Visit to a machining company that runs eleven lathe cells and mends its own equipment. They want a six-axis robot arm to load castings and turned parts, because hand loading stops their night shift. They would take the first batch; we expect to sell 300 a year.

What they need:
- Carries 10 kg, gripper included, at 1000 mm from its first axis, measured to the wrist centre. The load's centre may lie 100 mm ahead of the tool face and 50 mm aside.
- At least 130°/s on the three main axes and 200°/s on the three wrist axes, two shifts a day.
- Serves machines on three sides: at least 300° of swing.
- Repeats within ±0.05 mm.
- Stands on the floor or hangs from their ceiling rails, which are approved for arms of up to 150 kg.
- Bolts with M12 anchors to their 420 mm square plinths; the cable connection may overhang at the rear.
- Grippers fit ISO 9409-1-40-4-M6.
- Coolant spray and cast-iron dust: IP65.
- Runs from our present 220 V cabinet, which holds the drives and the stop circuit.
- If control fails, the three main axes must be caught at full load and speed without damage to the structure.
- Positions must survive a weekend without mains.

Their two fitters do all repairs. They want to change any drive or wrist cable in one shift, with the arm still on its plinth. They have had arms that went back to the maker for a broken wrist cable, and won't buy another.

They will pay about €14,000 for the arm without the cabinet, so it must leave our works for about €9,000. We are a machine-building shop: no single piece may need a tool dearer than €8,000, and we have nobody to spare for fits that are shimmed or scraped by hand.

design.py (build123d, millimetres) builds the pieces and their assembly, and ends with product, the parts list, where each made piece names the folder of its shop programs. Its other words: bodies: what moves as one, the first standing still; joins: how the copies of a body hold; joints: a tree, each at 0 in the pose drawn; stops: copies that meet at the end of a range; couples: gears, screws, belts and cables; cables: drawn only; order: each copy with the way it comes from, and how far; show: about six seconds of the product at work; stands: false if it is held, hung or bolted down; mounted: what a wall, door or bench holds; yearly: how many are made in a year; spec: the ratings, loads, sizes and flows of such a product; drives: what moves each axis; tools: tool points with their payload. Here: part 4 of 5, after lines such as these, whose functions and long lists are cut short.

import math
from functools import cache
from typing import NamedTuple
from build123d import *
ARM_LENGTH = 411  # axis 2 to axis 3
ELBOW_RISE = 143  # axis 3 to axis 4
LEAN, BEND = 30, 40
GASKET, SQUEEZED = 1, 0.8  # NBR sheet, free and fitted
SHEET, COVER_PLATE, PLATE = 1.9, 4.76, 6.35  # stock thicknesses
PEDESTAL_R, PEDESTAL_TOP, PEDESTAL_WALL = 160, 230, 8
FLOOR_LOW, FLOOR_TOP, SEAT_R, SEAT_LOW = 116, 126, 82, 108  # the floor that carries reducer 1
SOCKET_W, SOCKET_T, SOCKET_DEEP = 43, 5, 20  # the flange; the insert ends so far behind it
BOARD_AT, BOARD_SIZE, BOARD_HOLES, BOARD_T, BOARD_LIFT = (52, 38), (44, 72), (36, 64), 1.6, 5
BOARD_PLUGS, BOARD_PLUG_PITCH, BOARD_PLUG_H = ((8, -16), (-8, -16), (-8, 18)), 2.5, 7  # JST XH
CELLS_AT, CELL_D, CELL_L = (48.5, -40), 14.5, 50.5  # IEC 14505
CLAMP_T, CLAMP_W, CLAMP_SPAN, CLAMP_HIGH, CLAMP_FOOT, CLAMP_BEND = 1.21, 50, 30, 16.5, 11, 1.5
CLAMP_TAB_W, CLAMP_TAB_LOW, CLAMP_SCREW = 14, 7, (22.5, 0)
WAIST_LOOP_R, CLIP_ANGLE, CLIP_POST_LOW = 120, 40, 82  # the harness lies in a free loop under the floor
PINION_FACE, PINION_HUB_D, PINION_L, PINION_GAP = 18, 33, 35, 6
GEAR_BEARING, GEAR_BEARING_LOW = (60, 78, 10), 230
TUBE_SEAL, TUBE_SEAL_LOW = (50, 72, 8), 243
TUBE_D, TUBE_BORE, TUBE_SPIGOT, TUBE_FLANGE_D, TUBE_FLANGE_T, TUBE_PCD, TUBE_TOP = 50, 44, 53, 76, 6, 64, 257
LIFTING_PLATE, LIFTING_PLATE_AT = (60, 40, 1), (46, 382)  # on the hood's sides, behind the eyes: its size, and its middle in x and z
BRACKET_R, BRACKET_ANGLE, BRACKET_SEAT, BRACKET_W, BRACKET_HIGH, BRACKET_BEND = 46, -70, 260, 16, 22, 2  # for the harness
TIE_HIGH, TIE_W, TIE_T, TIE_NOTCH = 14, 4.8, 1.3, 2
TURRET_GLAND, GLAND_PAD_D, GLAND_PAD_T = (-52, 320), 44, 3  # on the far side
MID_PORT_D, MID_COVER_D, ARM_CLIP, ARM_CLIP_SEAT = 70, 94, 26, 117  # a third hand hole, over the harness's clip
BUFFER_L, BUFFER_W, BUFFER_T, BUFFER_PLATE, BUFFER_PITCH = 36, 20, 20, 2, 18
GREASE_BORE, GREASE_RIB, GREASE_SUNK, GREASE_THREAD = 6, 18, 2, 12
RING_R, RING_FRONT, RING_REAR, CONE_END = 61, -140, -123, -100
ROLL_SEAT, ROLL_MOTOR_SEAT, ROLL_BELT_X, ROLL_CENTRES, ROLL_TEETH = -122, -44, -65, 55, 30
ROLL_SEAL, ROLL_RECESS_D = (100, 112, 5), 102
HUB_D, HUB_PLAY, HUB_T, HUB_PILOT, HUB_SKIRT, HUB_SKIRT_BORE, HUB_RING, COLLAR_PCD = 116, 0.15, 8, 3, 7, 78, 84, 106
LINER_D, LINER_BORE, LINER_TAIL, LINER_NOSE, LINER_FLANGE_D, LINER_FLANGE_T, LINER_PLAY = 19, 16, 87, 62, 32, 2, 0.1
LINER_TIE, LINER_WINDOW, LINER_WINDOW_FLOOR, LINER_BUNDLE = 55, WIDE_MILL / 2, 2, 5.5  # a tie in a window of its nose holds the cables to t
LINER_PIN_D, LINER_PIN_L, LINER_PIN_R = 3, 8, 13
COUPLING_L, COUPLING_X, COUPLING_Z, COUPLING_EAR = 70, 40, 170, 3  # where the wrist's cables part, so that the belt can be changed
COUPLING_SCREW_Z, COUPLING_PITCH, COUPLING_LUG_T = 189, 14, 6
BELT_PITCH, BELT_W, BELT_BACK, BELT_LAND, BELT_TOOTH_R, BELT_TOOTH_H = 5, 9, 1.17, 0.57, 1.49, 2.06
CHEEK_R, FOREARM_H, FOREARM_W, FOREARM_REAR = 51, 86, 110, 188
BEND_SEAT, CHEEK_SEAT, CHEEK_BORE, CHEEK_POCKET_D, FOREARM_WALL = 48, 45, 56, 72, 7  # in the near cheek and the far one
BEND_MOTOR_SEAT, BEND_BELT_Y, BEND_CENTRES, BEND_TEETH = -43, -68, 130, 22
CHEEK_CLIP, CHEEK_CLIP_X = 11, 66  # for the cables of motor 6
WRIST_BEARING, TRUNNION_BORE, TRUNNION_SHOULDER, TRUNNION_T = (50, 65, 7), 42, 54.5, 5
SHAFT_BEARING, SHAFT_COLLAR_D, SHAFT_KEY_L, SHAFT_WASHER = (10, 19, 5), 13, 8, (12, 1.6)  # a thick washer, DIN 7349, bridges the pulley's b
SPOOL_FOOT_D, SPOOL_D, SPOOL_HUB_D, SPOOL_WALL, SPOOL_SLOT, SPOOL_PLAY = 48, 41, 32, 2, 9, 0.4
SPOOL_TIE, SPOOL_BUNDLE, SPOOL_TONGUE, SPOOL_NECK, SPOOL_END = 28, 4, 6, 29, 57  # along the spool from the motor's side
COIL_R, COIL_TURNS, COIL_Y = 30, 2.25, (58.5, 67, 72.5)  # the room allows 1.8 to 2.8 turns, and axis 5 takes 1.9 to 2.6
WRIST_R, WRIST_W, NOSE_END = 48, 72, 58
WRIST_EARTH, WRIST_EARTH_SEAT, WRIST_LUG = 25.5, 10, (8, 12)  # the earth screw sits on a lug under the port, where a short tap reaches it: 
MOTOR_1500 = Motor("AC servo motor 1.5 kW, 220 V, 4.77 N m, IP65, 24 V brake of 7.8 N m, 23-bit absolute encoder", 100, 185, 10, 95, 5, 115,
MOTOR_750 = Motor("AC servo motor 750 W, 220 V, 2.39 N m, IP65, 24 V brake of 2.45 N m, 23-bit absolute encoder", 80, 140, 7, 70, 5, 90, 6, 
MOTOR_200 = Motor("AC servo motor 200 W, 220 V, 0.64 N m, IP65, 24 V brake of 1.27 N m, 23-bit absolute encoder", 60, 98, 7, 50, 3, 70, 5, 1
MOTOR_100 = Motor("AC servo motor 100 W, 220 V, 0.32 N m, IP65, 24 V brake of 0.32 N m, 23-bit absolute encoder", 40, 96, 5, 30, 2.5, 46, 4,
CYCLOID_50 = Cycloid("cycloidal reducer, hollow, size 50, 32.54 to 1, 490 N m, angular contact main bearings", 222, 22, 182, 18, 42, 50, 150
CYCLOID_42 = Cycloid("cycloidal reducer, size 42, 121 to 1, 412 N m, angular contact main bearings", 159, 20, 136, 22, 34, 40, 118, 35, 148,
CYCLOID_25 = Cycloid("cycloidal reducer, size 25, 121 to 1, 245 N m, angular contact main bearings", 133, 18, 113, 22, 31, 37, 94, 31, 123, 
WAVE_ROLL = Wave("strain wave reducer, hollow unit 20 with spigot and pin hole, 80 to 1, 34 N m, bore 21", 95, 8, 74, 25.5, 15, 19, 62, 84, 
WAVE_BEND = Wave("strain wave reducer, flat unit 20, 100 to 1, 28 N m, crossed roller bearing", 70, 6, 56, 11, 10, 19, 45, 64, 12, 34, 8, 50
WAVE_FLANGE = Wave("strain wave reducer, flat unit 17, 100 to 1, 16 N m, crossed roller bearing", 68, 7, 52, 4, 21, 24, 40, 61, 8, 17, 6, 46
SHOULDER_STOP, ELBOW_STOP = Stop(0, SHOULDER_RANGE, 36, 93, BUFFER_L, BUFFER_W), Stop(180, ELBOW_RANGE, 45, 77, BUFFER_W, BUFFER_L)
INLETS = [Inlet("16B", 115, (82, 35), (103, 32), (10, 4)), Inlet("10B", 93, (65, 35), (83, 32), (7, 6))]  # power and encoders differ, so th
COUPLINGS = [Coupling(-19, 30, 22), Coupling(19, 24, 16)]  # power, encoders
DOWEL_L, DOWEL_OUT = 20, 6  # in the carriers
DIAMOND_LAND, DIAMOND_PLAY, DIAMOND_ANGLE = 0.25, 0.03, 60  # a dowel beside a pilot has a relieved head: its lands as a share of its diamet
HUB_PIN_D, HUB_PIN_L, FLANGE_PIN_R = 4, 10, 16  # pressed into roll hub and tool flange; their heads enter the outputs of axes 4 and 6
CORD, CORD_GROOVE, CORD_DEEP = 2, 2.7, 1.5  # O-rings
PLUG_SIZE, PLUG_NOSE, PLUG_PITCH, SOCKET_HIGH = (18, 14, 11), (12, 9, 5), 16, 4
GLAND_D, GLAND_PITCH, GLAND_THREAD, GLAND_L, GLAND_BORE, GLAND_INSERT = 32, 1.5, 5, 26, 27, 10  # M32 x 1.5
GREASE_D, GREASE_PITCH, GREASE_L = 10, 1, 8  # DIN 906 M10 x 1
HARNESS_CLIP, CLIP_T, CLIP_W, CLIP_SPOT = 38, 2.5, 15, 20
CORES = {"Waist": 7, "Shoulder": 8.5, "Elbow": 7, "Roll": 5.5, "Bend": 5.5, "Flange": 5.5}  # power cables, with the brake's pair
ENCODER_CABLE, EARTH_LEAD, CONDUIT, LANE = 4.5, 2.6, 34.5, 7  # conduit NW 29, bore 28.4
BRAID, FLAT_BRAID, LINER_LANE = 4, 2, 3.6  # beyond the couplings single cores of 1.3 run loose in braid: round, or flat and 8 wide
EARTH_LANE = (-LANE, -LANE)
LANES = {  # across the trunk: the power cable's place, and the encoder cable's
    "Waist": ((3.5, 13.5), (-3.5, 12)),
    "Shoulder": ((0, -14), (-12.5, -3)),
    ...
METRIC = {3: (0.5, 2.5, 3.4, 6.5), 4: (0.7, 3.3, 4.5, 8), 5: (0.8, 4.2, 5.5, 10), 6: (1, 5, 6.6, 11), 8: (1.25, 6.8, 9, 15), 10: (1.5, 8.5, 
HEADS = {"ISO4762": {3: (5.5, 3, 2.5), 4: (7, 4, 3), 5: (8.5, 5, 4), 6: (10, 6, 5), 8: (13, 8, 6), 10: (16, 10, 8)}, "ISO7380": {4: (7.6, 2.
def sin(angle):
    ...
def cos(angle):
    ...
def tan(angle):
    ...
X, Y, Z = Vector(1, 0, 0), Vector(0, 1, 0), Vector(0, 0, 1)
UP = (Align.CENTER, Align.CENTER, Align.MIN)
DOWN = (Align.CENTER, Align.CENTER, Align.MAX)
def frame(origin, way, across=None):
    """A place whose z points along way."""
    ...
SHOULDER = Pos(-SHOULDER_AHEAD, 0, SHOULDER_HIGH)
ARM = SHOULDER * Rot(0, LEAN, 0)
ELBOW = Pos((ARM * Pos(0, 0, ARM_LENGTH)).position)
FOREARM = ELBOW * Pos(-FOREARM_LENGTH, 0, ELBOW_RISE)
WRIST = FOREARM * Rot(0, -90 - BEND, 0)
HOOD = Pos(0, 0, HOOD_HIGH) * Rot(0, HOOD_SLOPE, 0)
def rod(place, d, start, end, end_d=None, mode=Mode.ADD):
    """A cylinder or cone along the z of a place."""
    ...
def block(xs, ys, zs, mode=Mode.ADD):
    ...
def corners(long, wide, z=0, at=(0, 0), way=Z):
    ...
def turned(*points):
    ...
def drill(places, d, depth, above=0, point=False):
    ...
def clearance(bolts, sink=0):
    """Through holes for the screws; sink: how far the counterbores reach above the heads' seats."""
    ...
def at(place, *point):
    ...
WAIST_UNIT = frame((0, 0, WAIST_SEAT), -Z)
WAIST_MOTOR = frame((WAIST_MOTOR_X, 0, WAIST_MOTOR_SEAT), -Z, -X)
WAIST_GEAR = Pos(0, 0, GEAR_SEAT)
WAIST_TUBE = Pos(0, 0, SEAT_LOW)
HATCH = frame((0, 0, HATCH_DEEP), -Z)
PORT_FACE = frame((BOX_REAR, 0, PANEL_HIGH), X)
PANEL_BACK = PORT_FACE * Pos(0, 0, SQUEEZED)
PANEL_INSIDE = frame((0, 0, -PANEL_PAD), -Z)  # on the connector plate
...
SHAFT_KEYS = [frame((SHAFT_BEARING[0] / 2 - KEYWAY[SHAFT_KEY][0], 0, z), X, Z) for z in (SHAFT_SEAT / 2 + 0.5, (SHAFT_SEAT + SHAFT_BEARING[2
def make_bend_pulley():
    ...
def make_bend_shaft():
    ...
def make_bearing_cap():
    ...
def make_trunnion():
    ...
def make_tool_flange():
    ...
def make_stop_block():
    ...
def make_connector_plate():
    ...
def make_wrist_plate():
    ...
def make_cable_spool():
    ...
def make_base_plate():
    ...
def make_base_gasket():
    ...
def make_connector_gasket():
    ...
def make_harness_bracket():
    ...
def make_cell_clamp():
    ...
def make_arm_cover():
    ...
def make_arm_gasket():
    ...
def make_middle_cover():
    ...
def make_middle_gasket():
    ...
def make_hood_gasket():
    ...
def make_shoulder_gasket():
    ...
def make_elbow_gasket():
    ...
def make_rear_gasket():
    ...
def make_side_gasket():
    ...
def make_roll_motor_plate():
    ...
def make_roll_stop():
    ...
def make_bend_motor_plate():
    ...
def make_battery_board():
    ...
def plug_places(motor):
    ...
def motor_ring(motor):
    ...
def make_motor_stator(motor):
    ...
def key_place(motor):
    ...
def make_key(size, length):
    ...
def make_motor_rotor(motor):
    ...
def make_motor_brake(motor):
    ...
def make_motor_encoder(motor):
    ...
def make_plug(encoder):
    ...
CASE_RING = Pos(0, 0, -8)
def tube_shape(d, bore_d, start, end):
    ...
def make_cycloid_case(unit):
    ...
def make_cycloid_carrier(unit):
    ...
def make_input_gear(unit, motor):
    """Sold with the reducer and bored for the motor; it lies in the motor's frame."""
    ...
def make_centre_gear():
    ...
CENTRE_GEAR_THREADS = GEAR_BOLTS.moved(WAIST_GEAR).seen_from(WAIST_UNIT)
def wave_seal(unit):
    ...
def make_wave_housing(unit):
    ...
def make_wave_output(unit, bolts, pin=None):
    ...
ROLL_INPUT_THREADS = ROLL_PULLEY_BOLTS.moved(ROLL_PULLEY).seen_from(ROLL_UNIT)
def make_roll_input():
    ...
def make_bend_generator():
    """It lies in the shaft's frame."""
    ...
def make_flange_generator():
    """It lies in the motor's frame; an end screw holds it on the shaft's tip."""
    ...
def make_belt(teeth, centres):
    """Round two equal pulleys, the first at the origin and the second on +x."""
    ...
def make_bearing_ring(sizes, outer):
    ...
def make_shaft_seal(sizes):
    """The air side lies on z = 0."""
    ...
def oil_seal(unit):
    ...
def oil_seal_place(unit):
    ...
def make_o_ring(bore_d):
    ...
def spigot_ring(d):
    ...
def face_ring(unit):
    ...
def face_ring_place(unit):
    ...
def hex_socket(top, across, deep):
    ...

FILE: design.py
@cache
def make_screw(norm, size, length):
    (d, high, key), tip = HEADS[norm][size], 0.1 * size
    head = [(d / 2, high - tip), (d / 2 - tip, high)] if norm == "ISO4762" else [(d / 2, 0.15 * high), (0.42 * d, 0.55 * high), (0.25 * d, high)]
    with BuildPart() as screw:
        add(turned((0, -length), (size / 2 - tip, -length), (size / 2, tip - length), (size / 2, 0), (d / 2, 0), *head, (0, high)))
        hex_socket(high, key, 0.55 * high)
    return screw.part


@cache
def make_socket_plug(size, length):
    """A set screw or grease plug; its top lies on z = 0."""
    with BuildPart() as plug:
        rod(Pos(), size, 0, -length)
        chamfer(faces().sort_by(Axis.Z)[0].edges(), 0.11 * size)
        hex_socket(0, size / 2, 0.4 * length)
    return plug.part


@cache
def make_dowel(d, length):
    with BuildPart() as dowel:
        rod(Pos(), d, 0, length)
        chamfer(edges().filter_by(GeomType.CIRCLE), 0.1 * d)
    return dowel.part


@cache
def make_diamond_pin(d, length, head):
    """A round shank, pressed in with x toward the pilot, and a head that bears on two lands across that line: it clocks, and leaves the centring to the pilot."""
    land = DIAMOND_LAND * d / 2
    across = math.sqrt((d / 2) ** 2 - land**2) + land / tan(DIAMOND_ANGLE / 2)
    with BuildPart() as pin:
        add(make_dowel(d, length))
        with BuildSketch(Plane.XY.offset(length - head)):
            Circle(d)
            with BuildSketch(mode=Mode.SUBTRACT):
                Circle((d - DIAMOND_PLAY) / 2)
                Polygon(*[(u * across * tan(DIAMOND_ANGLE / 2), v * across) for u, v in ((1, 0), (0, 1), (-1, 0), (0, -1))], align=None, mode=Mode.INTERSECT)
        extrude(amount=head, mode=Mode.SUBTRACT)
    return pin.part


def make_sleeve(size, length):
    return tube_shape(HEADS["ISO4762"][size][0], size + 0.3, 0, length)


@cache
def make_buffer():
    """Urethane, bonded to a steel plate; its screws lie at the bottom of two wells."""
    with BuildPart() as buffer:
        Box(BUFFER_L, BUFFER_W, BUFFER_T, align=UP)
        fillet(faces().sort_by(Axis.Z)[-1].edges(), 2)
        clearance(buffer_bolts(Pos()), BUFFER_T)
    return buffer.part


def make_gland(insert):
    """The cables are sealed and gripped in the turret's and the elbow's gland; they turn freely in the arm's."""
    with BuildPart() as gland:
        with BuildSketch():
            RegularPolygon((GLAND_D + 4) / 2, 6, major_radius=False)
        extrude(amount=7)
        rod(Pos(), GLAND_D, 0, -GLAND_THREAD)
        rod(Pos(), CONDUIT + 6, 7, GLAND_L)
        fillet(faces().sort_by(Axis.Z)[-1].edges(), 2)
        drill([Pos(0, 0, GLAND_L - GLAND_INSERT * insert)], GLAND_BORE, GLAND_L + GLAND_THREAD)
        if insert:
            cables = [(EARTH_LANE, EARTH_LEAD), *[pair for axis in ("Elbow", "Roll", "Bend", "Flange") for pair in zip(LANES[axis], (CORES[axis], ENCODER_CABLE))]]
            for lane, d in cables:
                drill([Rot(0, 0, -45) * Pos(*lane, GLAND_L)], d, GLAND_INSERT)
    return gland.part


def make_clip(d, screw):
    """A P-clip: its screw at the origin, its eye along x."""
    with BuildPart() as clip:
        with BuildSketch(Plane.YZ):
            with Locations((clip_offset(d), d / 2 + CLIP_T)):
                Circle(d / 2 + CLIP_T - 0.2)
            with Locations((-7, 0)):
                Rectangle(clip_offset(d) + 7, CLIP_T, align=Align.MIN)
            with Locations((clip_offset(d), d / 2 + CLIP_T)):
                Circle(d / 2, mode=Mode.SUBTRACT)
        extrude(amount=CLIP_W / 2, both=True)
        drill([Pos(0, 0, CLIP_T)], METRIC[screw][2], CLIP_T)
    return clip.part


def tie_round(inside):
    """A tie drawn tight round an outline, with its head on +x."""
    with BuildPart() as tie:
        with BuildSketch():
            add(inside)
            offset(amount=TIE_T)
            add(inside, mode=Mode.SUBTRACT)
        extrude(amount=TIE_W / 2, both=True)
        with Locations((inside.bounding_box().max.X + TIE_T, 0)):
            Box(5, 6, TIE_W + 2 * TIE_T, align=(Align.MIN, Align.CENTER, Align.CENTER))
            Box(5, 6 - 2 * TIE_T, TIE_W, align=(Align.MIN, Align.CENTER, Align.CENTER), mode=Mode.SUBTRACT)
    return tie.part


def make_cable_tie(r, neck, thick):
    """Round a bundle of radius r and the neck of a tongue beside it."""
    touch = math.degrees(math.atan2(neck / 2, r + thick) + math.acos(r / math.hypot(neck / 2, r + thick)))
    with BuildSketch() as inside:
        with BuildLine():
            strap = CenterArc((0, 0), r, touch, 360 - 2 * touch)
            Polyline(strap @ 1, (r + thick, -neck / 2), (r + thick, neck / 2), strap @ 0)
        make_face()
    return tie_round(inside.sketch)


def make_liner_tie():
    with BuildSketch() as inside:
        Circle(LINER_D / 2)
        split(bisect_by=Plane.YZ.offset(LINER_BUNDLE), keep=Keep.BOTTOM)
    return tie_round(inside.sketch)


def make_coupling(size):
    """Plug and socket, latched, each with a cable clamp; the socket has an ear for two screws."""
    up = COUPLING_SCREW_Z - COUPLING_Z
    with BuildPart() as coupling:
        Box(size.high, size.wide, COUPLING_L)
        chamfer(edges().filter_by(Axis.Z, reverse=True), 2)
        block((0, up + 4), (-COUPLING_PITCH / 2 - 4, COUPLING_PITCH / 2 + 4), (0, COUPLING_EAR))
        drill([Pos(up, side * COUPLING_PITCH / 2, COUPLING_EAR) for side in (-1, 1)], METRIC[COUPLING_BOLTS.size][2], COUPLING_EAR)
    return coupling.part


def connector_flange(inlet):
    with BuildSketch() as flange:
        RectangleRounded(inlet.length, SOCKET_W, 4)
        with GridLocations(*inlet.holes, 2, 2):
            Circle(METRIC[SOCKET_BOLTS.size][2] / 2, mode=Mode.SUBTRACT)
    return flange.sketch


def make_connector_seal(inlet):
    with BuildPart() as seal:
        with BuildSketch():
            add(connector_flange(inlet))
            RectangleRounded(*inlet.cut, 2, mode=Mode.SUBTRACT)
        extrude(amount=GASKET)
    return seal.part


def make_connector(inlet):
    long, wide = inlet.cut
    with BuildPart() as connector:
        extrude(connector_flange(inlet), SOCKET_T)
        with BuildSketch():
            RectangleRounded(long + 10, wide + 8, 4)
        extrude(amount=27)
        with BuildSketch(Plane.XY.offset(27)):
            RectangleRounded(long + 3, wide, 2)
        extrude(amount=-12, mode=Mode.SUBTRACT)
        with BuildSketch():
            RectangleRounded(long - 2, wide - 2, 2)
        extrude(amount=-SOCKET_DEEP)
        with BuildSketch(Plane.XY.offset(15)):  # contacts
            with GridLocations(7, 28 / inlet.pins[1], *inlet.pins):
                Rectangle(2.5, 2.5)
        extrude(amount=8)
        with Locations(*corners(long - 20, wide + 8, 14, way=Y)):  # pins for the locking levers
            Cylinder(3, 7)
    return connector.part


def make_cell():
    with BuildPart() as cell:
        Cylinder(CELL_D / 2, CELL_L)
        fillet(edges().filter_by(GeomType.CIRCLE), 1)
    return cell.part


FOAM = (CLAMP_SPAN - 2 * CLAMP_BEND - 1, CLAMP_W - 8, 3)
CELL_PLACES = [CLAMP * frame((side * (CLAMP_SPAN - CELL_D) / 2, 0, CELL_D / 2), Y) for side in (-1, 1)]


def make_foam_pad():
    with BuildPart() as pad:
        Box(*FOAM, align=DOWN)
    return pad.part


def make_lifting_plate():
    """It shows the three slings and the pose in which the arm is lifted."""
    long, wide, thick = LIFTING_PLATE
    with BuildPart() as plate:
        with BuildSketch():
            RectangleRounded(long, wide, 4)
        extrude(amount=thick)
    return plate.part


TERMINAL_BARREL = frame((0, 19, 3.2), Y)


def make_ring_terminal():
    with BuildPart() as terminal:
        with BuildSketch():
            Circle(4.75)
            Rectangle(5, 9, align=(Align.CENTER, Align.MIN))
            Circle(PANEL_EARTH_BOLT.size / 2 + 0.15, mode=Mode.SUBTRACT)
        extrude(amount=PANEL_EARTH_BOLT.grip)
        rod(TERMINAL_BARREL, 6, -11, 0)
    return terminal.part


# ---- Where everything stands in the robot
MOTORS = {
    "Waist": (MOTOR_750, WAIST_MOTOR),
    "Shoulder": (MOTOR_1500, SHOULDER_MOTOR),
    "Elbow": (MOTOR_750, ELBOW * ELBOW_MOTOR),
    "Roll": (MOTOR_200, ELBOW * ROLL_MOTOR),
    "Bend": (MOTOR_200, FOREARM * BEND_MOTOR),
    "Flange": (MOTOR_100, WRIST * FLANGE_MOTOR),
}
CYCLOIDS = {  # the unit, its case's place and its carrier's output face
    "Waist": (CYCLOID_50, WAIST_UNIT, WAIST_FACE),
    "Shoulder": (CYCLOID_42, SHOULDER_UNIT, ARM * ARM_HUBS[0][1]),
    "Elbow": (CYCLOID_25, ELBOW * ELBOW_UNIT, ARM * ARM_HUBS[1][1]),
}
CONNECTORS = [PANEL_BACK * place * ON_GASKET for place in SOCKET_PLACES]  # power, encoders
WAIST_ROTOR = WAIST_MOTOR * Rot(0, 0, 180)  # a gap of the pinion faces the gear
PINION = WAIST_ROTOR * Pos(0, 0, PINION_GAP)
ROLL_DRIVER = ELBOW * ROLL_MOTOR * Pos(0, 0, ROLL_MOTOR_SEAT - ROLL_BELT_X - BELT_ON_PULLEY)
BEND_DRIVER = FOREARM * BEND_MOTOR * Pos(0, 0, BEND_MOTOR_SEAT - BEND_BELT_Y - BELT_ON_PULLEY)
BEND_SHAFT = FOREARM * BEND_PULLEY
BUFFERS = [*[STOP_BLOCK * seat for seat in WAIST_BUFFERS], *[link * seat for link, stop in ((SHOULDER, SHOULDER_STOP), (ELBOW, ELBOW_STOP)) for seat in buffer_seats(stop)]]
EARTHS = [(PANEL_BACK, PANEL_EARTH_BOLT), (Pos(), PEDESTAL_EARTH_BOLT), (ARM, ARM_EARTH_BOLT), (FOREARM, FOREARM_EARTH_BOLT), (WRIST, WRIST_EARTH_BOLT)]
# All but the earth screws go in with thread locker, which also seals the threads that run through; those of reducers and motors, and the tool's, are class 12.9.
# Liquid gasket is laid round the carriers' screws, under the glands and in the wrist's metal joints; it has no thickness here
SCREWS = {
    "Hatch screw": HATCH_BOLTS.moved(HATCH),
    "Panel screw": PANEL_BOLTS.moved(PORT_FACE),
    "Connector screw": SOCKET_BOLTS.moved(PANEL_BACK),
    "Board screw": BOARD_BOLTS.moved(PANEL_BACK),
    "Cell clamp screw": CLAMP_BOLTS.moved(PANEL_BACK * CLAMP),
    "Earth screw": PANEL_EARTH_BOLT._replace(places=[link * bolt.places[0] for link, bolt in EARTHS]),
    "Stop block screw": STOP_BOLTS.moved(STOP_BLOCK),
    "Buffer screw": buffer_bolts(*BUFFERS),
    "Harness clip screw": HARNESS_CLIP_BOLT,
    "Tube screw": TUBE_BOLTS.moved(WAIST_TUBE),
    "Waist gear screw": GEAR_BOLTS.moved(WAIST_GEAR),
    **{f"{axis} case screw": case_bolts(unit).moved(case) for axis, (unit, case, _) in CYCLOIDS.items()},
    **{f"{axis} carrier screw": carrier_bolts(unit).moved(face) for axis, (unit, _, face) in CYCLOIDS.items()},
    **{f"{axis} motor screw": motor_bolts(motor).moved(place) for axis, (motor, place) in MOTORS.items()},
    **{f"{axis} input screw": gear_end_bolt(MOTORS[axis][0]).moved(MOTORS[axis][1]) for axis in ("Shoulder", "Elbow", "Flange")},
    "Bracket screw": BRACKET_BOLTS.moved(BRACKET),
    "Hood screw": HOOD_BOLTS.moved(HOOD),
    "Shoulder cap screw": CAP_BOLTS.moved(CAP_FACE),
    "Arm cover screw": ARM_COVER_BOLTS._replace(places=[ARM * port * p for port in ARM_PORTS for p in ARM_COVER_BOLTS.places]),
    "Middle cover screw": MID_COVER_BOLTS.moved(ARM * MID_PORT),
    "Arm clip screw": ARM_CLIP_BOLT.moved(ARM),
    "Elbow cap screw": ELBOW_CAP_BOLTS.moved(ELBOW * ELBOW_CAP_FACE),
    "Rear cover screw": REAR_BOLTS.moved(ELBOW * REAR_FACE),
    "Coupling screw": COUPLING_BOLTS.moved(ELBOW),
    "Roll plate screw": ROLL_PLATE_BOLTS.moved(ELBOW),
    "Roll case screw": ROLL_CASE_BOLTS._replace(places=ROLL_CASE_BOLTS.places[len(ROLL_STOP_BOLTS.places):]).moved(ELBOW * ROLL_UNIT),
    "Roll stop screw": ROLL_STOP_BOLTS.moved(ELBOW * ROLL_UNIT),
    "Roll pulley screw": ROLL_PULLEY_BOLTS.moved(ELBOW * ROLL_PULLEY),
    "Roll hub screw": ROLL_OUT_BOLTS.moved(ELBOW * ROLL_HUB),
    "Collar screw": COLLAR_BOLTS.moved(FOREARM * COLLAR),
    "Bend plate screw": BEND_PLATE_BOLTS.moved(FOREARM * BEND_MOTOR),
    "Bend case screw": wave_case_bolts(WAVE_BEND).moved(FOREARM * BEND_UNIT),
    "Bend output screw": BEND_OUT_BOLTS.moved(WRIST * BEND_OUT),
    "Shaft screw": SHAFT_BOLT.moved(BEND_SHAFT),
    "Trunnion screw": TRUNNION_BOLTS.moved(FOREARM * TRUNNION),
    "Cheek clip screw": CHEEK_CLIP_BOLT.moved(FOREARM),
    "Near cover screw": COVER_BOLTS.moved(FOREARM * COVER_FACES[0]),
    "Far cover screw": COVER_BOLTS.moved(FOREARM * COVER_FACES[1]),
    "Wrist plate screw": WRIST_PLATE_BOLTS.moved(WRIST),
    "Flange case screw": wave_case_bolts(WAVE_FLANGE).moved(WRIST * FLANGE_UNIT),
    "Tool flange screw": FLANGE_OUT_BOLTS.moved(WRIST * TOOL_FLANGE),
}
SET_SCREWS = {"Pinion set screw": PINION_SET_SCREW.moved(PINION), "Pulley set screw": PULLEY_SET_SCREW._replace(places=[p * PULLEY_SET_SCREW.places[0] for p in (ROLL_DRIVER, BEND_DRIVER)])}
GLANDS = [TURRET_GLAND_AT, *[ARM * port * Pos(0, 0, ARM_COVER_BOLTS.grip) for port in ARM_PORTS], ELBOW * ELBOW_GLAND_AT]
GREASE_PLUGS = [link * port.place * Pos(0, 0, -GREASE_SUNK) for link, port in ((Pos(), WAIST_INLET), (Pos(), WAIST_OUTLET), (Pos(), SHOULDER_INLET), (ARM, ARM_OUTLETS[0]), (ELBOW, ELBOW_INLET), (ARM, ARM_OUTLETS[1]))]
GEAR_BEARING_AT = Pos(0, 0, GEAR_BEARING_LOW)
WRIST_BEARING_AT = FOREARM * frame((0, WRIST_W / 2, 0), -Y)
SHAFT_BEARINGS_AT = [BEND_SHAFT * Pos(0, 0, z) for z in (SHAFT_SEAT, SHAFT_OUT)]
HUB_DOWELS = [place * frame((0, 0, HUB_PIN_L / 2), -Z) for place in (ELBOW * ROLL_HUB * ROLL_PIN, WRIST * TOOL_FLANGE * FLANGE_PIN)]


def screws(name):
    bolts = SCREWS[name]
    return [head * make_screw(bolts.norm, bolts.size, bolts.length) for head in bolts.heads]


def set_screws(name):
    bolts = SET_SCREWS[name]
    return [place * Pos(0, 0, bolts.length) * make_socket_plug(bolts.size, bolts.length) for place in bolts.places]


def motor_part(axis, make):
    motor, place = MOTORS[axis]
    return place * make(motor)


def motor_key(axis):
    motor, place = MOTORS[axis]
    return place * key_place(motor) * make_key(motor.key, motor.key_l)


def pilot_ring(axis):
    motor, place = MOTORS[axis]
    return place * motor_ring(motor) * make_o_ring(spigot_ring(motor.pilot))


def cycloid_parts(axis):
    """Case, carrier, oil seal, the two O-rings and the dowel, each in its place."""
    unit, case, face = CYCLOIDS[axis]
    carrier = face * Pos(0, 0, -unit.out)
    return {
        "case": case * make_cycloid_case(unit),
        "carrier": carrier * make_cycloid_carrier(unit),
        "seal": case * oil_seal_place(unit) * make_shaft_seal(oil_seal(unit)),
        "case ring": case * CASE_RING * make_o_ring(spigot_ring(unit.spigot)),
        "face ring": carrier * face_ring_place(unit) * make_o_ring(face_ring(unit)),
        "dowel": face * dowel_place(unit) * Pos(0, 0, DOWEL_OUT - DOWEL_L) * make_diamond_pin(unit.dowel, DOWEL_L, DOWEL_OUT),
    }


def xyz(vector):
    return [round(v, 3) + 0.0 for v in vector]


def way(place):
    """Where a place's z points."""
    return Plane(place).z_dir


# ---- The cables' ways
# The trunk twists by 180 degrees a metre at most: over 930 mm for axis 1, and over 580 mm, from a gland's insert to the arm's clip, for axes 2 and 3.
TRUNK_LOW, ARM_RUN, LOOP_R = CLIP_POST_LOW - CLIP_T - HARNESS_CLIP / 2, ARM_CLIP_SEAT + CLIP_T + ARM_CLIP / 2, 76
SLACK_UP, SLACK_DOWN, SLACK_TOP, TIE_TOP = 215, 164, 165, BRACKET_SEAT + TIE_HIGH + TIE_W / 2
RETURN_R, RISE_R, LOOP_TWIST = 58, 40, 35  # at the end of the waist's loop; the twist in the shoulder's
BEND_RATIO, FLAT_R = 3.4, 6.2  # where cables lie still: their radius of bend over their thickness, and the flat leads' radius


def rounded(body, points, *radii):
    """Stations along a line through the points, with an arc at each corner; the last radius holds for the corners that are left."""
    points = [Vector(p) for p in points]
    stations = [(body, points[0], (points[1] - points[0]).normalized())]
    for n, (before, corner, after) in enumerate(zip(points, points[1:], points[2:])):
        come, go, radius = (corner - before).normalized(), (after - corner).normalized(), radii[min(n, len(radii) - 1)]
        turn, inward = come.get_angle(go), (go - come * come.dot(go)).normalized()
        start, steps = corner - come * radius * tan(turn / 2), math.ceil(turn / 50)
        for angle in (turn * k / steps for k in range(steps + 1)):
            stations.append((body, start + (come * sin(angle) + inward * (1 - cos(angle))) * radius, come * cos(angle) + inward * sin(angle)))
    stations.append((body, points[-1], (points[-1] - points[-2]).normalized()))
    return [s for s, following in zip(stations, stations[1:]) if (following[1] - s[1]).length > 2] + stations[-1:]


def beside(stations, across, up):
    """A cable that keeps its lane along a trunk."""
    lane, heading = [], stations[0][2]
    offset = heading.cross(Z) * across + Z * up
    for body, point, direction in stations:
        if body == "upper arm" and lane[-1][0] == "turret":
            offset = offset.rotate(Axis((0, 0, 0), heading), LOOP_TWIST)
        offset -= (heading + direction) * (offset.dot(direction) / (1 + heading.dot(direction)))
        lane.append((body, point + offset, heading := direction))
    return lane


def onward(stations, ahead, points, radius):
    """Straight on, then by the points."""
    body, point, direction = stations[-1]
    return stations + rounded(body, [point, point + direction * ahead, *points], radius)[1:]


def loop(body, start, end):
    """Outside, on the far side, between two glands; the cables twist here."""
    start, end = at(start, 0, 0, GLAND_L), at(end, 0, 0, GLAND_L)
    out = max(start.Y, end.Y) + LOOP_R
    return rounded(body, [start, (start.X, out, start.Z), (end.X, out, end.Z), end], LOOP_R)


def waist_loop():
    """From the clip most of the way round the pedestal, then back to the middle and up the tube."""
    r, half, low = WAIST_LOOP_R, (90 - CLIP_ANGLE) / 2, -2 * RETURN_R
    start, first = at(Rot(0, 0, CLIP_ANGLE), r, -CLIP_W, 0), at(Rot(0, 0, CLIP_ANGLE + half), r / cos(half), 0, 0)
    plan = [(start.X, start.Y), (first.X, first.Y), (-r, r), (-r, low), (RETURN_R + RISE_R, low), (RETURN_R + RISE_R, 0), (0, 0)]
    return rounded("base", [(*p, TRUNK_LOW) for p in plan] + [(0, 0, SEAT_LOW)], r, r, -low, RETURN_R, RETURN_R, RISE_R)


SHOULDER_LOOP = loop("turret", GLANDS[0], GLANDS[1])[:-2] + [("upper arm", at(GLANDS[1], 0, 0, GLAND_L), -Y)]
ELBOW_LOOP = [("upper arm", at(GLANDS[2], 0, 0, GLAND_L), Y)] + loop("elbow", GLANDS[2], GLANDS[3])[2:]
WAIST_TRUNK = waist_loop() + [("turret", Vector(0, 0, TIE_TOP), Z)]
SHOULDER_TRUNK = onward(WAIST_TRUNK, TURRET_GLAND[1] - TIE_TOP, [(TURRET_GLAND[0], 35, TURRET_GLAND[1]), SHOULDER_LOOP[0][1]], 30)[:-1] + SHOULDER_LOOP
CLIPPED_TRUNK = onward(SHOULDER_TRUNK, SHOULDER_LOOP[-1][1].Y - ARM_RUN, [at(ARM, 0, ARM_RUN, ARM_LENGTH / 2)], 24)
ARM_TRUNK = onward(CLIPPED_TRUNK, ARM_LENGTH / 2, [ELBOW_LOOP[0][1]], 24)[:-1] + ELBOW_LOOP + [("elbow", at(GLANDS[3], 0, 0, -GLAND_THREAD), -Y)]


def clocked(gland):
    """A gland, turned so that its insert meets the trunk's lanes."""
    mouth = at(gland, 0, 0, GLAND_L)
    k = min(range(len(ARM_TRUNK)), key=lambda k: (ARM_TRUNK[k][1] - mouth).length)
    diagonal = beside(ARM_TRUNK, 1, 1)[k][1] - ARM_TRUNK[k][1]
    return frame(gland.position, Y, diagonal)


def slack(start, heading, row):
    """An arch in the connector box, by which the plate can be drawn out with its cables on; they lie side by side in it."""
    y = start.Y + 4 * row
    return rounded("base", [start, (SLACK_UP, start.Y, start.Z), (SLACK_UP, y, SLACK_TOP), (SLACK_DOWN, y, SLACK_TOP), (SLACK_DOWN, y, heading.Z), heading], (SLACK_UP - SLACK_DOWN) / 2)


def into(trunk, contact, row):
    """From a contact, by the arch, into the pedestal's clip."""
    _, point, direction = trunk[0]
    return slack(contact, point - direction * 20, row)[:-1] + trunk


def coupled(lane, encoder, pin, place):
    """A cable ends at a coupling's front. Its cores go on from the rear, turn back along axis 4, and keep their place in the liner as far as its tie."""
    front, rear = (at(ELBOW * COUPLING_PLACES[encoder], 0, 0, end * COUPLING_L / 2) + Vector(0, *pin) for end in (-1, 1))
    back = at(ELBOW, COUPLING_X + COUPLING_L / 2, place[0], ELBOW_RISE + place[1])
    turn = (back - rear).length / 2
    run = rounded("elbow", [rear, rear + X * turn, back + X * turn, at(ELBOW, ROLL_MOTOR_SEAT - PLATE, place[0], ELBOW_RISE + place[1])], turn)
    return lane + [("elbow", front, X)], run + [("forearm", at(FOREARM, LINER_TIE_X, *place), -X)]


LINER_TIE_X, CHEEK_EYE = COLLAR.position.X + HUB_T - LINER_TIE, CHEEK_SEAT + CLIP_T + CHEEK_CLIP / 2
PLUG_X = BEND_CENTRES + MOTOR_200.square / 2 + SOCKET_HIGH + PLUG_SIZE[2] / 2


def past_motor(run, side, points, radius):
    """Behind motor 5 and along its top or its bottom into the far cheek."""
    by = ((PLUG_X + 1, 0, 20), (PLUG_X + 1, CHEEK_EYE, 22), (BEND_CENTRES - 8, CHEEK_EYE + 3, 31))
    return onward(run, LINER_TIE_X - FOREARM_REAR - 6, [*[at(FOREARM, x, y, side * z) for x, y, z in by], *points], radius)


def coil(y, clipped, tied):
    """From the cheek's clip round the spool, in at its slot, and down to its tie; clipped and tied: the lead's place in each."""
    hub, spool = SPOOL_HUB_D / 2 + FLAT_BRAID / 2, WRIST * SPOOL
    first, last = 60, 90 + 360 * COIL_TURNS + BEND - math.degrees(SPOOL_SLOT / 2 / hub)
    steps = round((last - first) / 40)

    def point(t):
        r, angle = COIL_R + (hub - COIL_R) * t, first + (last - first) * t
        return at(FOREARM, r * cos(angle), y, r * sin(angle))

    turns = [("forearm" if t < 0.5 else "wrist", point(t), (point(t + 0.0001) - point(t)).normalized()) for t in (k / steps for k in range(steps + 1))]
    clip = [("forearm", at(FOREARM, CHEEK_CLIP_X + end * CLIP_W / 2, CHEEK_EYE, clipped), -X) for end in (1, -1)]
    return onward(clip + turns, 11.5, [at(spool, 0, 0, y - SPOOL.position.Y), at(spool, 0, tied, SPOOL_TIE)], FLAT_R)


def motor_cables(axis, encoder):
    """From its pins in the base to its plug; those of the wrist part at the couplings in the elbow."""
    (motor, place), d, finish = MOTORS[axis], ENCODER_CABLE if encoder else CORES[axis], "green plastic" if encoder else "orange plastic"
    plug, radius, side = place * plug_places(motor)[encoder], BEND_RATIO * d, 1 - 2 * encoder
    fore = at(plug, PLUG_SIZE[0] / 2, 0, PLUG_SIZE[2] / 2)
    row = sorted(MOTORS, key=lambda other: LANES[other][encoder][0]).index(axis) - 2.5
    trunk = beside(WAIST_TRUNK if axis in ("Waist", "Shoulder") else ARM_TRUNK, *LANES[axis][encoder])
    lane = into(trunk, at(CONNECTORS[encoder], 7 * row, -5 * row, -SOCKET_DEEP), row)
    if axis == "Waist":
        return [cable(d, finish, onward(lane, 15, [fore - Z * 15, fore], radius))]
    if axis == "Shoulder":
        return [cable(d, finish, onward(lane, 20, [fore + Y * (40 - 12 * encoder) + Y * 10 * side, fore], radius))]
    if axis == "Elbow":
        return [cable(d, finish, onward(lane, 24, [at(ELBOW, 66, 38, 130), at(ELBOW, 66, 5 * side, 50), fore + Y * (40 + 5 * side), fore], radius))]
    if axis == "Roll":
        return [cable(d, finish, onward(lane, 22, [fore - X * 50 + Y * 24, fore - X * 22, fore], radius))]
    across = LINER_LANE if axis == "Bend" else -LINER_LANE
    lane, run = coupled(lane, encoder, (across, 0), (across, side * LINER_LANE))
    if axis == "Bend":
        return [cable(d, finish, lane), cable(BRAID, finish, onward(run, LINER_TIE_X - PLUG_X, [fore], BEND_RATIO * BRAID))]
    turns = coil(COIL_Y[encoder], -encoder * FLAT_BRAID, -side * FLAT_BRAID)
    run = past_motor(run, side, [turns[0][1] + X * 12, turns[0][1]], 2 * FLAT_R)[:-1] + turns
    return [cable(d, finish, lane), cable(FLAT_BRAID, finish, run + [("wrist", at(plug, 0, -5 * side, PLUG_SIZE[2]), -Y)])]

def cable(d, finish, stations):
    return {"d": d, "finish": finish, "through": [[body, xyz(point), xyz(direction)] for body, point, direction in stations]}


def backup_leads(pole):
    """Plus or minus: from each cell to the board, and from the board to the encoder connector."""
    inside, pin = PANEL_BACK * PANEL_INSIDE, (0.5 - pole) * BOARD_PLUG_PITCH
    plugs = [at(PANEL_BACK * BOARD, x - pin, y, BOARD_T + BOARD_PLUG_H) for x, y in BOARD_PLUGS]
    starts = [at(inside, CELLS_AT[0] + side * (CLAMP_TAB_W / 2 + 3.5) - pin, CELLS_AT[1] + CELL_L / 2, CELL_D / 2) for side in (1, -1)]
    lines = [[start, start + Y * 8, start + Y * 8 - X * 20, plug - X * 14, plug] for start, plug in zip(starts, plugs)]
    contact = at(CONNECTORS[1], 27, 3 * pin, -SOCKET_DEEP)
    lines.append([plugs[2], plugs[2] - X * 16, contact - X * 13, contact])
    return [cable(1.2, "black plastic" if pole else "red plastic", rounded("base", line, 5)) for line in lines]


def earth_leads():
    """From the power connector's earth contacts to the connector plate and the pedestal, and from link to link out to the wrist."""
    plate, pedestal, arm, forearm, wrist = (at(place * TERMINAL_BARREL, 0, 0, 0) for place in SCREWS["Earth screw"].places)
    contacts = [at(CONNECTORS[0], x, y, -SOCKET_DEEP) for x, y in ((35, 0), (-35, 14), (-35, -14))]
    trunk, turns, spool = beside(SHOULDER_TRUNK, *EARTH_LANE), coil(COIL_Y[2], FLAT_BRAID, 0), WRIST * SPOOL
    lane, run = coupled([("upper arm", arm, way(ARM))] + beside(ARM_TRUNK, *EARTH_LANE)[len(CLIPPED_TRUNK) - 1:], 0, (0, 6), (0, 0))
    tail = [at(spool, 13, 0, SPOOL_TIE - 13), at(spool, 13, 0, 3), at(WRIST, 0, SPOOL.position.Y + 3, 32), at(WRIST, WRIST_EARTH - 1, SPOOL.position.Y + 3, 29), wrist + way(WRIST) * 6, wrist]
    jacketed = (
        rounded("base", [plate, plate + Z * 14, plate + Z * 14 - X * 24, contacts[0] - X * 20, contacts[0]], 10),
        slack(contacts[1], Vector(PEDESTAL_R - 40, contacts[1].Y, pedestal.Z - 10), -3.5) + [("base", pedestal, -X)],
        onward(into(trunk, contacts[2], 3.5), trunk[-1][1].Y - arm.Y - 3, [arm], 10),
        lane,
    )
    stranded = (
        past_motor(run, 1, [forearm + Z * 20 + Y * 4, forearm + Z * 6, forearm], 8),
        rounded("forearm", [forearm, forearm + Z * 7, turns[0][1]], FLAT_R)[:-1] + onward(turns, 3, tail, FLAT_R),
    )
    return [cable(d, "yellow plastic", stations) for d, leads in ((EARTH_LEAD, jacketed), (FLAT_BRAID, stranded)) for stations in leads]


CABLES = [
    *[length for axis in MOTORS for encoder in (0, 1) for length in motor_cables(axis, encoder)],
    *[cable(CONDUIT, "black plastic", stations) for stations in (SHOULDER_LOOP, ELBOW_LOOP)],
    *backup_leads(0), *backup_leads(1), *earth_leads(),
]


if __name__ == "__main__":
    waist, shoulder, elbow = (cycloid_parts(axis) for axis in CYCLOIDS)
    side_cover, side_gasket = make_side_cover(), make_side_gasket()
    arm_cover, arm_gasket, terminal = make_arm_cover(), make_arm_gasket(), make_ring_terminal()
    assembly = Compound(children=[
        make_pedestal(),  # Pedestal-1
        HATCH * make_base_gasket(),  # Base gasket-1
        HATCH * ON_GASKET * make_base_plate(),  # Base plate-1
        *screws("Hatch screw"),  # Hatch screw
        PORT_FACE * make_connector_gasket(),  # Connector gasket-1
        PANEL_BACK * make_connector_plate(),  # Connector plate-1
        *screws("Panel screw"),  # Panel screw
        PANEL_BACK * SOCKET_PLACES[0] * make_connector_seal(INLETS[0]),  # Connector seal-1
        PANEL_BACK * SOCKET_PLACES[1] * make_connector_seal(INLETS[1]),  # Encoder seal-1
        CONNECTORS[0] * make_connector(INLETS[0]),  # Power connector-1
        CONNECTORS[1] * make_connector(INLETS[1]),  # Encoder connector-1
        *screws("Connector screw"),  # Connector screw
        PANEL_BACK * BOARD * make_battery_board(),  # Battery board-1
        *[place * make_sleeve(BOARD_BOLTS.size, BOARD_LIFT) for place in SCREWS["Board screw"].places],  # Board spacer
        *screws("Board screw"),  # Board screw
        *[PANEL_BACK * place * make_cell() for place in CELL_PLACES],  # Backup cell
        PANEL_BACK * CLAMP * make_cell_clamp(),  # Cell clamp-1
        PANEL_BACK * CLAMP * Pos(0, 0, CLAMP_HIGH) * make_foam_pad(),  # Foam pad-1
        *screws("Cell clamp screw"),  # Cell clamp screw
        *[place * terminal for place in SCREWS["Earth screw"].places],  # Earth terminal
        *screws("Earth screw"),  # Earth screw
        STOP_BLOCK * make_stop_block(),  # Stop block-1
        *[seat * make_buffer() for seat in BUFFERS],  # Buffer
        *screws("Buffer screw"),  # Buffer screw
        *screws("Stop block screw"),  # Stop block screw
        HARNESS_CLIP_BOLT.places[0] * make_clip(HARNESS_CLIP, HARNESS_CLIP_BOLT.size),  # Harness clip-1
        *screws("Harness clip screw"),  # Harness clip screw
        WAIST_TUBE * make_waist_tube(),  # Waist tube-1
        WAIST_TUBE * TUBE_RING * make_o_ring(spigot_ring(TUBE_SPIGOT)),  # Tube O-ring-1
        *screws("Tube screw"),  # Tube screw
        waist["case"],  # Waist reducer case-1
        waist["carrier"],  # Waist reducer carrier-1
        WAIST_UNIT * make_centre_gear(),  # Waist reducer input-1
        waist["seal"],  # Waist oil seal-1
        waist["case ring"],  # Waist case O-ring-1
        waist["face ring"],  # Waist face O-ring-1
        waist["dowel"],  # Waist dowel-1
        *screws("Waist case screw"),  # Waist case screw
        *screws("Waist carrier screw"),  # Waist carrier screw
        *[place * make_socket_plug(GREASE_D, GREASE_L) for place in GREASE_PLUGS],  # Grease plug
        WAIST_GEAR * make_waist_gear(),  # Waist gear-1
        *screws("Waist gear screw"),  # Waist gear screw
        GEAR_BEARING_AT * make_bearing_ring(GEAR_BEARING, True),  # Gear bearing outer ring-1
        GEAR_BEARING_AT * make_bearing_ring(GEAR_BEARING, False),  # Gear bearing inner ring-1
        frame((0, 0, TUBE_SEAL_LOW + TUBE_SEAL[2]), -Z) * make_shaft_seal(TUBE_SEAL),  # Tube seal-1
        make_turret(),  # Turret-1
        BRACKET * make_harness_bracket(),  # Harness bracket-1
        *screws("Bracket screw"),  # Bracket screw
        BRACKET * Pos(-BRACKET_R, 0, TIE_HIGH) * make_cable_tie(HARNESS_CLIP / 2, BRACKET_W - 2 * TIE_NOTCH, SHEET),  # Cable tie-1
        motor_part("Waist", make_motor_stator),  # Waist motor stator-1
        WAIST_ROTOR * make_motor_rotor(MOTOR_750),  # Waist motor rotor-1
        motor_part("Waist", make_motor_brake),  # Waist motor brake-1
        motor_part("Waist", make_motor_encoder),  # Waist motor encoder-1
        WAIST_ROTOR * key_place(MOTOR_750) * make_key(MOTOR_750.key, MOTOR_750.key_l),  # Waist motor key-1
        pilot_ring("Waist"),  # Waist motor O-ring-1
        *screws("Waist motor screw"),  # Waist motor screw
        PINION * make_waist_pinion(),  # Waist pinion-1
        *set_screws("Pinion set screw"),  # Pinion set screw
        HOOD * make_hood_gasket(),  # Hood gasket-1
        HOOD * ON_GASKET * make_hood_cover(),  # Hood cover-1
        *screws("Hood screw"),  # Hood screw
        *[place * make_lifting_plate() for place in LIFTING_PLATES],  # Lifting plate
        shoulder["case"],  # Shoulder reducer case-1
        shoulder["carrier"],  # Shoulder reducer carrier-1
        SHOULDER_MOTOR * make_input_gear(CYCLOID_42, MOTOR_1500),  # Shoulder reducer input-1
        shoulder["seal"],  # Shoulder oil seal-1
        shoulder["case ring"],  # Shoulder case O-ring-1
        shoulder["face ring"],  # Shoulder face O-ring-1
        shoulder["dowel"],  # Shoulder dowel-1
        *screws("Shoulder case screw"),  # Shoulder case screw
        *screws("Shoulder carrier screw"),  # Shoulder carrier screw
        motor_part("Shoulder", make_motor_stator),  # Shoulder motor stator-1
        motor_part("Shoulder", make_motor_rotor),  # Shoulder motor rotor-1
        motor_part("Shoulder", make_motor_brake),  # Shoulder motor brake-1
        motor_part("Shoulder", make_motor_encoder),  # Shoulder motor encoder-1
        motor_key("Shoulder"),  # Shoulder motor key-1
        pilot_ring("Shoulder"),  # Shoulder motor O-ring-1
        *screws("Shoulder motor screw"),  # Shoulder motor screw
        *screws("Shoulder input screw"),  # Shoulder input screw
        CAP_FACE * make_shoulder_gasket(),  # Shoulder gasket-1
        CAP_FACE * ON_GASKET * make_shoulder_cap(),  # Shoulder cap-1
        *screws("Shoulder cap screw"),  # Shoulder cap screw
        ARM * make_upper_arm(),  # Upper arm-1
        *[ARM * port * arm_gasket for port in ARM_PORTS],  # Arm gasket
        *[ARM * port * ON_GASKET * arm_cover for port in ARM_PORTS],  # Arm cover
        *screws("Arm cover screw"),  # Arm cover screw
        ARM * MID_PORT * make_middle_gasket(),  # Middle gasket-1
        ARM * MID_PORT * ON_GASKET * make_middle_cover(),  # Middle cover-1
        *screws("Middle cover screw"),  # Middle cover screw
        SCREWS["Arm clip screw"].places[0] * make_clip(ARM_CLIP, ARM_CLIP_BOLT.size),  # Arm clip-1
        *screws("Arm clip screw"),  # Arm clip screw
        clocked(GLANDS[0]) * make_gland(insert=True),  # Shoulder gland-1
        *[place * make_gland(insert=False) for place in GLANDS[1:3]],  # Arm gland
        clocked(GLANDS[3]) * make_gland(insert=True),  # Elbow gland-1
        ELBOW * make_elbow_housing(),  # Elbow housing-1
        elbow["case"],  # Elbow reducer case-1
        elbow["carrier"],  # Elbow reducer carrier-1
        ELBOW * ELBOW_MOTOR * make_input_gear(CYCLOID_25, MOTOR_750),  # Elbow reducer input-1
        elbow["seal"],  # Elbow oil seal-1
        elbow["case ring"],  # Elbow case O-ring-1
        elbow["face ring"],  # Elbow face O-ring-1
        elbow["dowel"],  # Elbow dowel-1
        *screws("Elbow case screw"),  # Elbow case screw
        *screws("Elbow carrier screw"),  # Elbow carrier screw
        motor_part("Elbow", make_motor_stator),  # Elbow motor stator-1
        motor_part("Elbow", make_motor_rotor),  # Elbow motor rotor-1
        motor_part("Elbow", make_motor_brake),  # Elbow motor brake-1
        motor_part("Elbow", make_motor_encoder),  # Elbow motor encoder-1
        motor_key("Elbow"),  # Elbow motor key-1
        pilot_ring("Elbow"),  # Elbow motor O-ring-1
        *screws("Elbow motor screw"),  # Elbow motor screw
        *screws("Elbow input screw"),  # Elbow input screw
        ELBOW * ELBOW_CAP_FACE * make_elbow_gasket(),  # Elbow gasket-1
        ELBOW * ELBOW_CAP_FACE * ON_GASKET * make_elbow_cap(),  # Elbow cap-1
        *screws("Elbow cap screw"),  # Elbow cap screw
        ELBOW * REAR_FACE * make_rear_gasket(),  # Rear gasket-1
        ELBOW * REAR_FACE * ON_GASKET * make_rear_cover(),  # Rear cover-1
        *screws("Rear cover screw"),  # Rear cover screw
        ELBOW * COUPLING_PLACES[0] * make_coupling(COUPLINGS[0]),  # Wrist coupling-1
        ELBOW * COUPLING_PLACES[1] * make_coupling(COUPLINGS[1]),  # Encoder coupling-1
        *screws("Coupling screw"),  # Coupling screw
        motor_part("Roll", make_motor_stator),  # Roll motor stator-1
        motor_part("Roll", make_motor_rotor),  # Roll motor rotor-1
        motor_part("Roll", make_motor_brake),  # Roll motor brake-1
        motor_part("Roll", make_motor_encoder),  # Roll motor encoder-1
        motor_key("Roll"),  # Roll motor key-1
        *screws("Roll motor screw"),  # Roll motor screw
        ELBOW * ROLL_MOTOR * make_roll_motor_plate(),  # Roll motor plate-1
        *screws("Roll plate screw"),  # Roll plate screw
        ROLL_DRIVER * make_roll_motor_pulley(),  # Roll motor pulley-1
        *set_screws("Pulley set screw"),  # Pulley set screw
        ELBOW * frame((ROLL_BELT_X, 0, ELBOW_RISE), X, -Z) * make_belt(ROLL_TEETH, ROLL_CENTRES),  # Roll belt-1
        ELBOW * ROLL_PULLEY * make_roll_pulley(),  # Roll pulley-1
        *screws("Roll pulley screw"),  # Roll pulley screw
        ELBOW * ROLL_UNIT * make_wave_housing(WAVE_ROLL),  # Roll reducer case-1
        ELBOW * ROLL_UNIT * make_wave_output(WAVE_ROLL, ROLL_OUT_BOLTS, ROLL_PIN),  # Roll reducer output-1
        ELBOW * ROLL_UNIT * make_roll_input(),  # Roll reducer input-1
        *screws("Roll case screw"),  # Roll case screw
        ELBOW * ROLL_UNIT * ROLL_STOP * make_roll_stop(),  # Roll stop-1
        *screws("Roll stop screw"),  # Roll stop screw
        ELBOW * frame((RING_FRONT, 0, ELBOW_RISE), X) * make_shaft_seal(ROLL_SEAL),  # Roll seal-1
        ELBOW * ROLL_HUB * make_roll_hub(),  # Roll hub-1
        ELBOW * ROLL_HUB * make_roll_liner(),  # Roll liner-1
        ELBOW * ROLL_HUB * LINER_PIN * make_dowel(LINER_PIN_D, LINER_PIN_L),  # Liner pin-1
        ELBOW * ROLL_HUB * Pos(0, 0, LINER_TIE) * make_liner_tie(),  # Liner tie-1
        *[place * make_diamond_pin(HUB_PIN_D, HUB_PIN_L, HUB_PIN_L / 2) for place in HUB_DOWELS],  # Hub dowel
        ELBOW * ROLL_HUB * Pos(0, 0, HUB_T - CORD_DEEP / 2) * make_o_ring(HUB_RING),  # Roll hub O-ring-1
        *screws("Roll hub screw"),  # Roll hub screw
        FOREARM * COLLAR * COLLAR_DOWEL * Pos(0, 0, -COLLAR_DOWEL_L / 2) * make_dowel(COLLAR_DOWEL_D, COLLAR_DOWEL_L),  # Collar dowel-1
        FOREARM * make_forearm(),  # Forearm-1
        *screws("Collar screw"),  # Collar screw
        motor_part("Bend", make_motor_stator),  # Bend motor stator-1
        motor_part("Bend", make_motor_rotor),  # Bend motor rotor-1
        motor_part("Bend", make_motor_brake),  # Bend motor brake-1
        motor_part("Bend", make_motor_encoder),  # Bend motor encoder-1
        motor_key("Bend"),  # Bend motor key-1
        *screws("Bend motor screw"),  # Bend motor screw
        FOREARM * BEND_MOTOR * make_bend_motor_plate(),  # Bend motor plate-1
        *screws("Bend plate screw"),  # Bend plate screw
        BEND_DRIVER * make_bend_motor_pulley(),  # Bend motor pulley-1
        BEND_SHAFT * make_bend_pulley(),  # Bend pulley-1
        FOREARM * frame((BEND_CENTRES, BEND_BELT_Y, 0), Y, -X) * make_belt(BEND_TEETH, BEND_CENTRES),  # Bend belt-1
        FOREARM * BEND_UNIT * make_wave_housing(WAVE_BEND),  # Bend reducer case-1
        WRIST * BEND_UNIT * make_wave_output(WAVE_BEND, BEND_OUT_BOLTS),  # Bend reducer output-1
        BEND_SHAFT * make_bend_generator(),  # Bend reducer input-1
        FOREARM * BEND_UNIT * oil_seal_place(WAVE_BEND) * make_shaft_seal(wave_seal(WAVE_BEND)),  # Bend output seal-1
        BEND_SHAFT * make_bend_shaft(),  # Bend shaft-1
        *[BEND_SHAFT * place * make_key(SHAFT_KEY, SHAFT_KEY_L) for place in SHAFT_KEYS],  # Bend input key
        *[place * make_bearing_ring(SHAFT_BEARING, True) for place in SHAFT_BEARINGS_AT],  # Shaft bearing outer ring
        *[place * make_bearing_ring(SHAFT_BEARING, False) for place in SHAFT_BEARINGS_AT],  # Shaft bearing inner ring
        FOREARM * BEND_CAP * make_bearing_cap(),  # Bearing cap-1
        BEND_SHAFT * tube_shape(SHAFT_WASHER[0], SHAFT_BOLT.size + 0.3, -SHAFT_WASHER[1], 0),  # Shaft washer-1
        *screws("Shaft screw"),  # Shaft screw
        *screws("Bend case screw"),  # Bend case screw
        *screws("Bend output screw"),  # Bend output screw
        FOREARM * TRUNNION * make_trunnion(),  # Trunnion-1
        *screws("Trunnion screw"),  # Trunnion screw
        WRIST_BEARING_AT * make_bearing_ring(WRIST_BEARING, True),  # Wrist bearing outer ring-1
        WRIST_BEARING_AT * make_bearing_ring(WRIST_BEARING, False),  # Wrist bearing inner ring-1
        SCREWS["Cheek clip screw"].places[0] * make_clip(CHEEK_CLIP, CHEEK_CLIP_BOLT.size),  # Cheek clip-1
        *screws("Cheek clip screw"),  # Cheek clip screw
        *[FOREARM * face * side_gasket for face in COVER_FACES],  # Side gasket
        *[FOREARM * face * ON_GASKET * side_cover for face in COVER_FACES],  # Side cover
        *screws("Near cover screw"),  # Near cover screw
        *screws("Far cover screw"),  # Far cover screw
        WRIST * make_wrist_body(),  # Wrist body-1
        WRIST * SPOOL * make_cable_spool(),  # Cable spool-1
        WRIST * SPOOL * Pos(0, 0, SPOOL_TIE) * Rot(0, 0, 180) * make_cable_tie(SPOOL_BUNDLE, SPOOL_TONGUE, SPOOL_WALL),  # Spool tie-1
        WRIST * make_wrist_plate(),  # Wrist plate-1
        *screws("Wrist plate screw"),  # Wrist plate screw
        motor_part("Flange", make_motor_stator),  # Flange motor stator-1
        motor_part("Flange", make_motor_rotor),  # Flange motor rotor-1
        motor_part("Flange", make_motor_brake),  # Flange motor brake-1
        motor_part("Flange", make_motor_encoder),  # Flange motor encoder-1
        motor_key("Flange"),  # Flange motor key-1
        *screws("Flange motor screw"),  # Flange motor screw
        WRIST * FLANGE_UNIT * make_wave_housing(WAVE_FLANGE),  # Flange reducer case-1
        WRIST * FLANGE_UNIT * make_wave_output(WAVE_FLANGE, FLANGE_OUT_BOLTS, FLANGE_PIN),  # Flange reducer output-1
        WRIST * FLANGE_MOTOR * make_flange_generator(),  # Flange reducer input-1
        *screws("Flange input screw"),  # Flange input screw
        WRIST * FLANGE_UNIT * oil_seal_place(WAVE_FLANGE) * make_shaft_seal(wave_seal(WAVE_FLANGE)),  # Flange output seal-1
        *screws("Flange case screw"),  # Flange case screw
        WRIST * TOOL_FLANGE * make_tool_flange(),  # Tool flange-1
        *screws("Tool flange screw"),  # Tool flange screw
        *[place * plug_places(motor)[0] * make_plug(0) for motor, place in MOTORS.values()],  # Power plug
        *[place * plug_places(motor)[1] * make_plug(1) for motor, place in MOTORS.values()],  # Encoder plug
    ])


# ---- The parts list
GREEN = "#6fdc2a paint"


def made(material, finish, *names):
    return {name: {"folder": name.lower().replace(" ", "_"), "material": material, "finish": finish} for name in names}


def bought(name, material, finish, grams, **more):
    return {"bought": name, "material": material, "finish": finish, "grams": round(grams, 1), **more}


def female(bolts):
    depth = bolts.length - bolts.grip + 1.5
    return [{"male": False, "d": bolts.size, "pitch": METRIC[bolts.size][0], "from": xyz(p.position), "to": xyz(p.position - way(p) * depth)} for p in bolts.places]


def male(d, pitch, length):
    return [{"male": True, "d": d, "pitch": pitch, "from": [0, 0, 0], "to": [0, 0, -length]}]


def o_ring(bore_d):
    return {"bought": f"ORING {bore_d:g}x{CORD}", "material": "rubber NBR"}


def shaft_seal(sizes):
    return bought("rotary shaft seal {} x {} x {}, type A, nbr".format(*sizes), "rubber", "black rubber", 0.003 * math.pi * sizes[0] * (sizes[1] - sizes[0]) / 2 * sizes[2])


def key(size, length):
    return bought(f"parallel key DIN 6885 A {size} x {size} x {length}", "steel", "bright steel", 0.0075 * size**2 * length)


def diamond_pin(d, length, head):
    return bought(f"diamond locating pin {d} x {length}, straight, shank m6, relieved head {head:g} long", "hardened steel, 60 HRC", "ground steel", 0.0055 * d**2 * length)


def sleeve(size, length):
    return bought(f"steel spacer sleeve M{size} x {length}", "steel", "zinc steel", 0.011 * size**2 * length)


def belt(teeth, centres):
    length = round(teeth * BELT_PITCH + 2 * centres)
    return bought(f"timing belt round-tooth {BELT_PITCH} mm, {BELT_W} wide, endless, {length} long, {length // BELT_PITCH} teeth", "rubber", "black rubber", 0.03 * length, flexible=True)


def gland(kind):
    return bought(f"swivel conduit gland M{GLAND_D} x {GLAND_PITCH} for NW 29, {kind}, IP66", "PA6", "black plastic", 30, threads=male(GLAND_D, GLAND_PITCH, GLAND_THREAD))


def clip(d):
    return bought(f"rubber-lined P-clip {d} x {CLIP_W}", "steel", "zinc steel", 0.7 * d)


def bearing(name, sizes, grams):
    sold = "thin section bearing {} x {} x {}, radial, sealed".format(*sizes)
    return {f"{name} {side} ring": bought(sold, "bearing steel", "ground steel", share * grams) for side, share in (("outer", 0.6), ("inner", 0.4))}


def motor_pieces(axis):
    motor = MOTORS[axis][0]
    end = {"threads": female(gear_end_bolt(motor))} if motor is not MOTOR_200 else {}
    return {
        f"{axis} motor stator": bought(motor.name, "aluminium, steel and copper", "black paint", 0.55 * motor.grams),
        f"{axis} motor rotor": bought(motor.name, "steel", "bright steel", 0.2 * motor.grams, **end),
        f"{axis} motor brake": bought(motor.name, "steel", "dark grey paint", 0.19 * motor.grams),
        f"{axis} motor encoder": bought(motor.name, "PA6-GF30", "#b02820 plastic", 0.06 * motor.grams),
        f"{axis} motor key": key(motor.key, motor.key_l),
    }


def cycloid_pieces(axis):
    unit = CYCLOIDS[axis][0]
    hollow = unit is CYCLOID_50
    return {
        f"{axis} reducer case": bought(unit.name, "alloy steel", "blackened steel", 0.42 * unit.grams),
        f"{axis} reducer carrier": bought(unit.name, "alloy steel", "grey steel", (0.55 - 0.01 * hollow) * unit.grams, threads=female(carrier_bolts(unit).moved(Pos(0, 0, unit.out)))),
        f"{axis} reducer input": bought(unit.name, "case-hardened steel", "bright steel", (0.03 + 0.01 * hollow) * unit.grams, threads=female(CENTRE_GEAR_THREADS) * hollow),
        f"{axis} oil seal": shaft_seal(oil_seal(unit)),
        f"{axis} case O-ring": o_ring(spigot_ring(unit.spigot)),
        f"{axis} face O-ring": o_ring(face_ring(unit)),
        f"{axis} motor O-ring": o_ring(spigot_ring(MOTORS[axis][0].pilot)),
        f"{axis} dowel": diamond_pin(unit.dowel, DOWEL_L, DOWEL_OUT),
    }


def wave_pieces(axis, unit, bolts, finish):
    case, output, generator = (share * unit.grams for share in {WAVE_ROLL: (0.71, 0.22, 0.07), WAVE_BEND: (0.39, 0.37, 0.24), WAVE_FLANGE: (0.6, 0.25, 0.15)}[unit])
    return {
        f"{axis} reducer case": bought(unit.name, "alloy steel", finish, case),
        f"{axis} reducer output": bought(unit.name, "bearing steel", "bright steel", output, threads=female(bolts.moved(Pos(0, 0, unit.out)))),
        f"{axis} reducer input": bought(unit.name, "alloy steel", "bright steel", generator, threads=female(ROLL_INPUT_THREADS) * (unit is WAVE_ROLL)),
    }


PIECES = {
    **made("cast iron", GREEN, "Pedestal"),
    **made("ductile iron", GREEN, "Turret", "Upper arm"),
    **made("aluminium A356", GREEN, "Hood cover", "Shoulder cap", "Elbow housing", "Elbow cap", "Rear cover", "Forearm", "Side cover", "Wrist body"),
    **made("aluminium 6061-T6", GREEN, "Wrist plate", "Connector plate"),
    **made("aluminium 5052-H32", GREEN, "Base plate", "Arm cover", "Middle cover"),
    **made("aluminium 6061-T6", "aluminium", "Roll motor pulley", "Roll pulley", "Bend motor pulley", "Bend pulley", "Bearing cap"),
    **made("PA12", "white plastic", "Cable spool"),
    **made("acetal (POM)", "white plastic", "Roll liner"),
    **made("case-hardening steel 16MnCr5", "ground steel", "Waist gear", "Waist pinion"),
    **made("steel C45", "bright steel", "Waist tube", "Bend shaft"),
    **made("steel C45", "blackened steel", "Roll hub", "Trunnion", "Tool flange"),
    **made("steel 42CrMo4+QT", GREEN, "Stop block"),
    **made("mild steel S235", "zinc steel", "Harness bracket", "Roll motor plate", "Bend motor plate", "Roll stop"),
    **made("mild steel S235", "black paint", "Cell clamp"),
    **made("rubber NBR", "black rubber", *[f"{name} gasket" for name in ("Base", "Connector", "Hood", "Shoulder", "Arm", "Middle", "Elbow", "Rear", "Side")]),
    **made("FR4", "green plastic", "Battery board"),
    **{name: piece for axis in MOTORS for name, piece in motor_pieces(axis).items()},
    **{name: piece for axis in CYCLOIDS for name, piece in cycloid_pieces(axis).items()},
    **wave_pieces("Roll", WAVE_ROLL, ROLL_OUT_BOLTS, "grey steel"),
    **wave_pieces("Bend", WAVE_BEND, BEND_OUT_BOLTS, "grey steel"),
    **wave_pieces("Flange", WAVE_FLANGE, FLANGE_OUT_BOLTS, GREEN),
    **bearing("Gear bearing", GEAR_BEARING, 104),
    **bearing("Wrist bearing", WRIST_BEARING, 52),
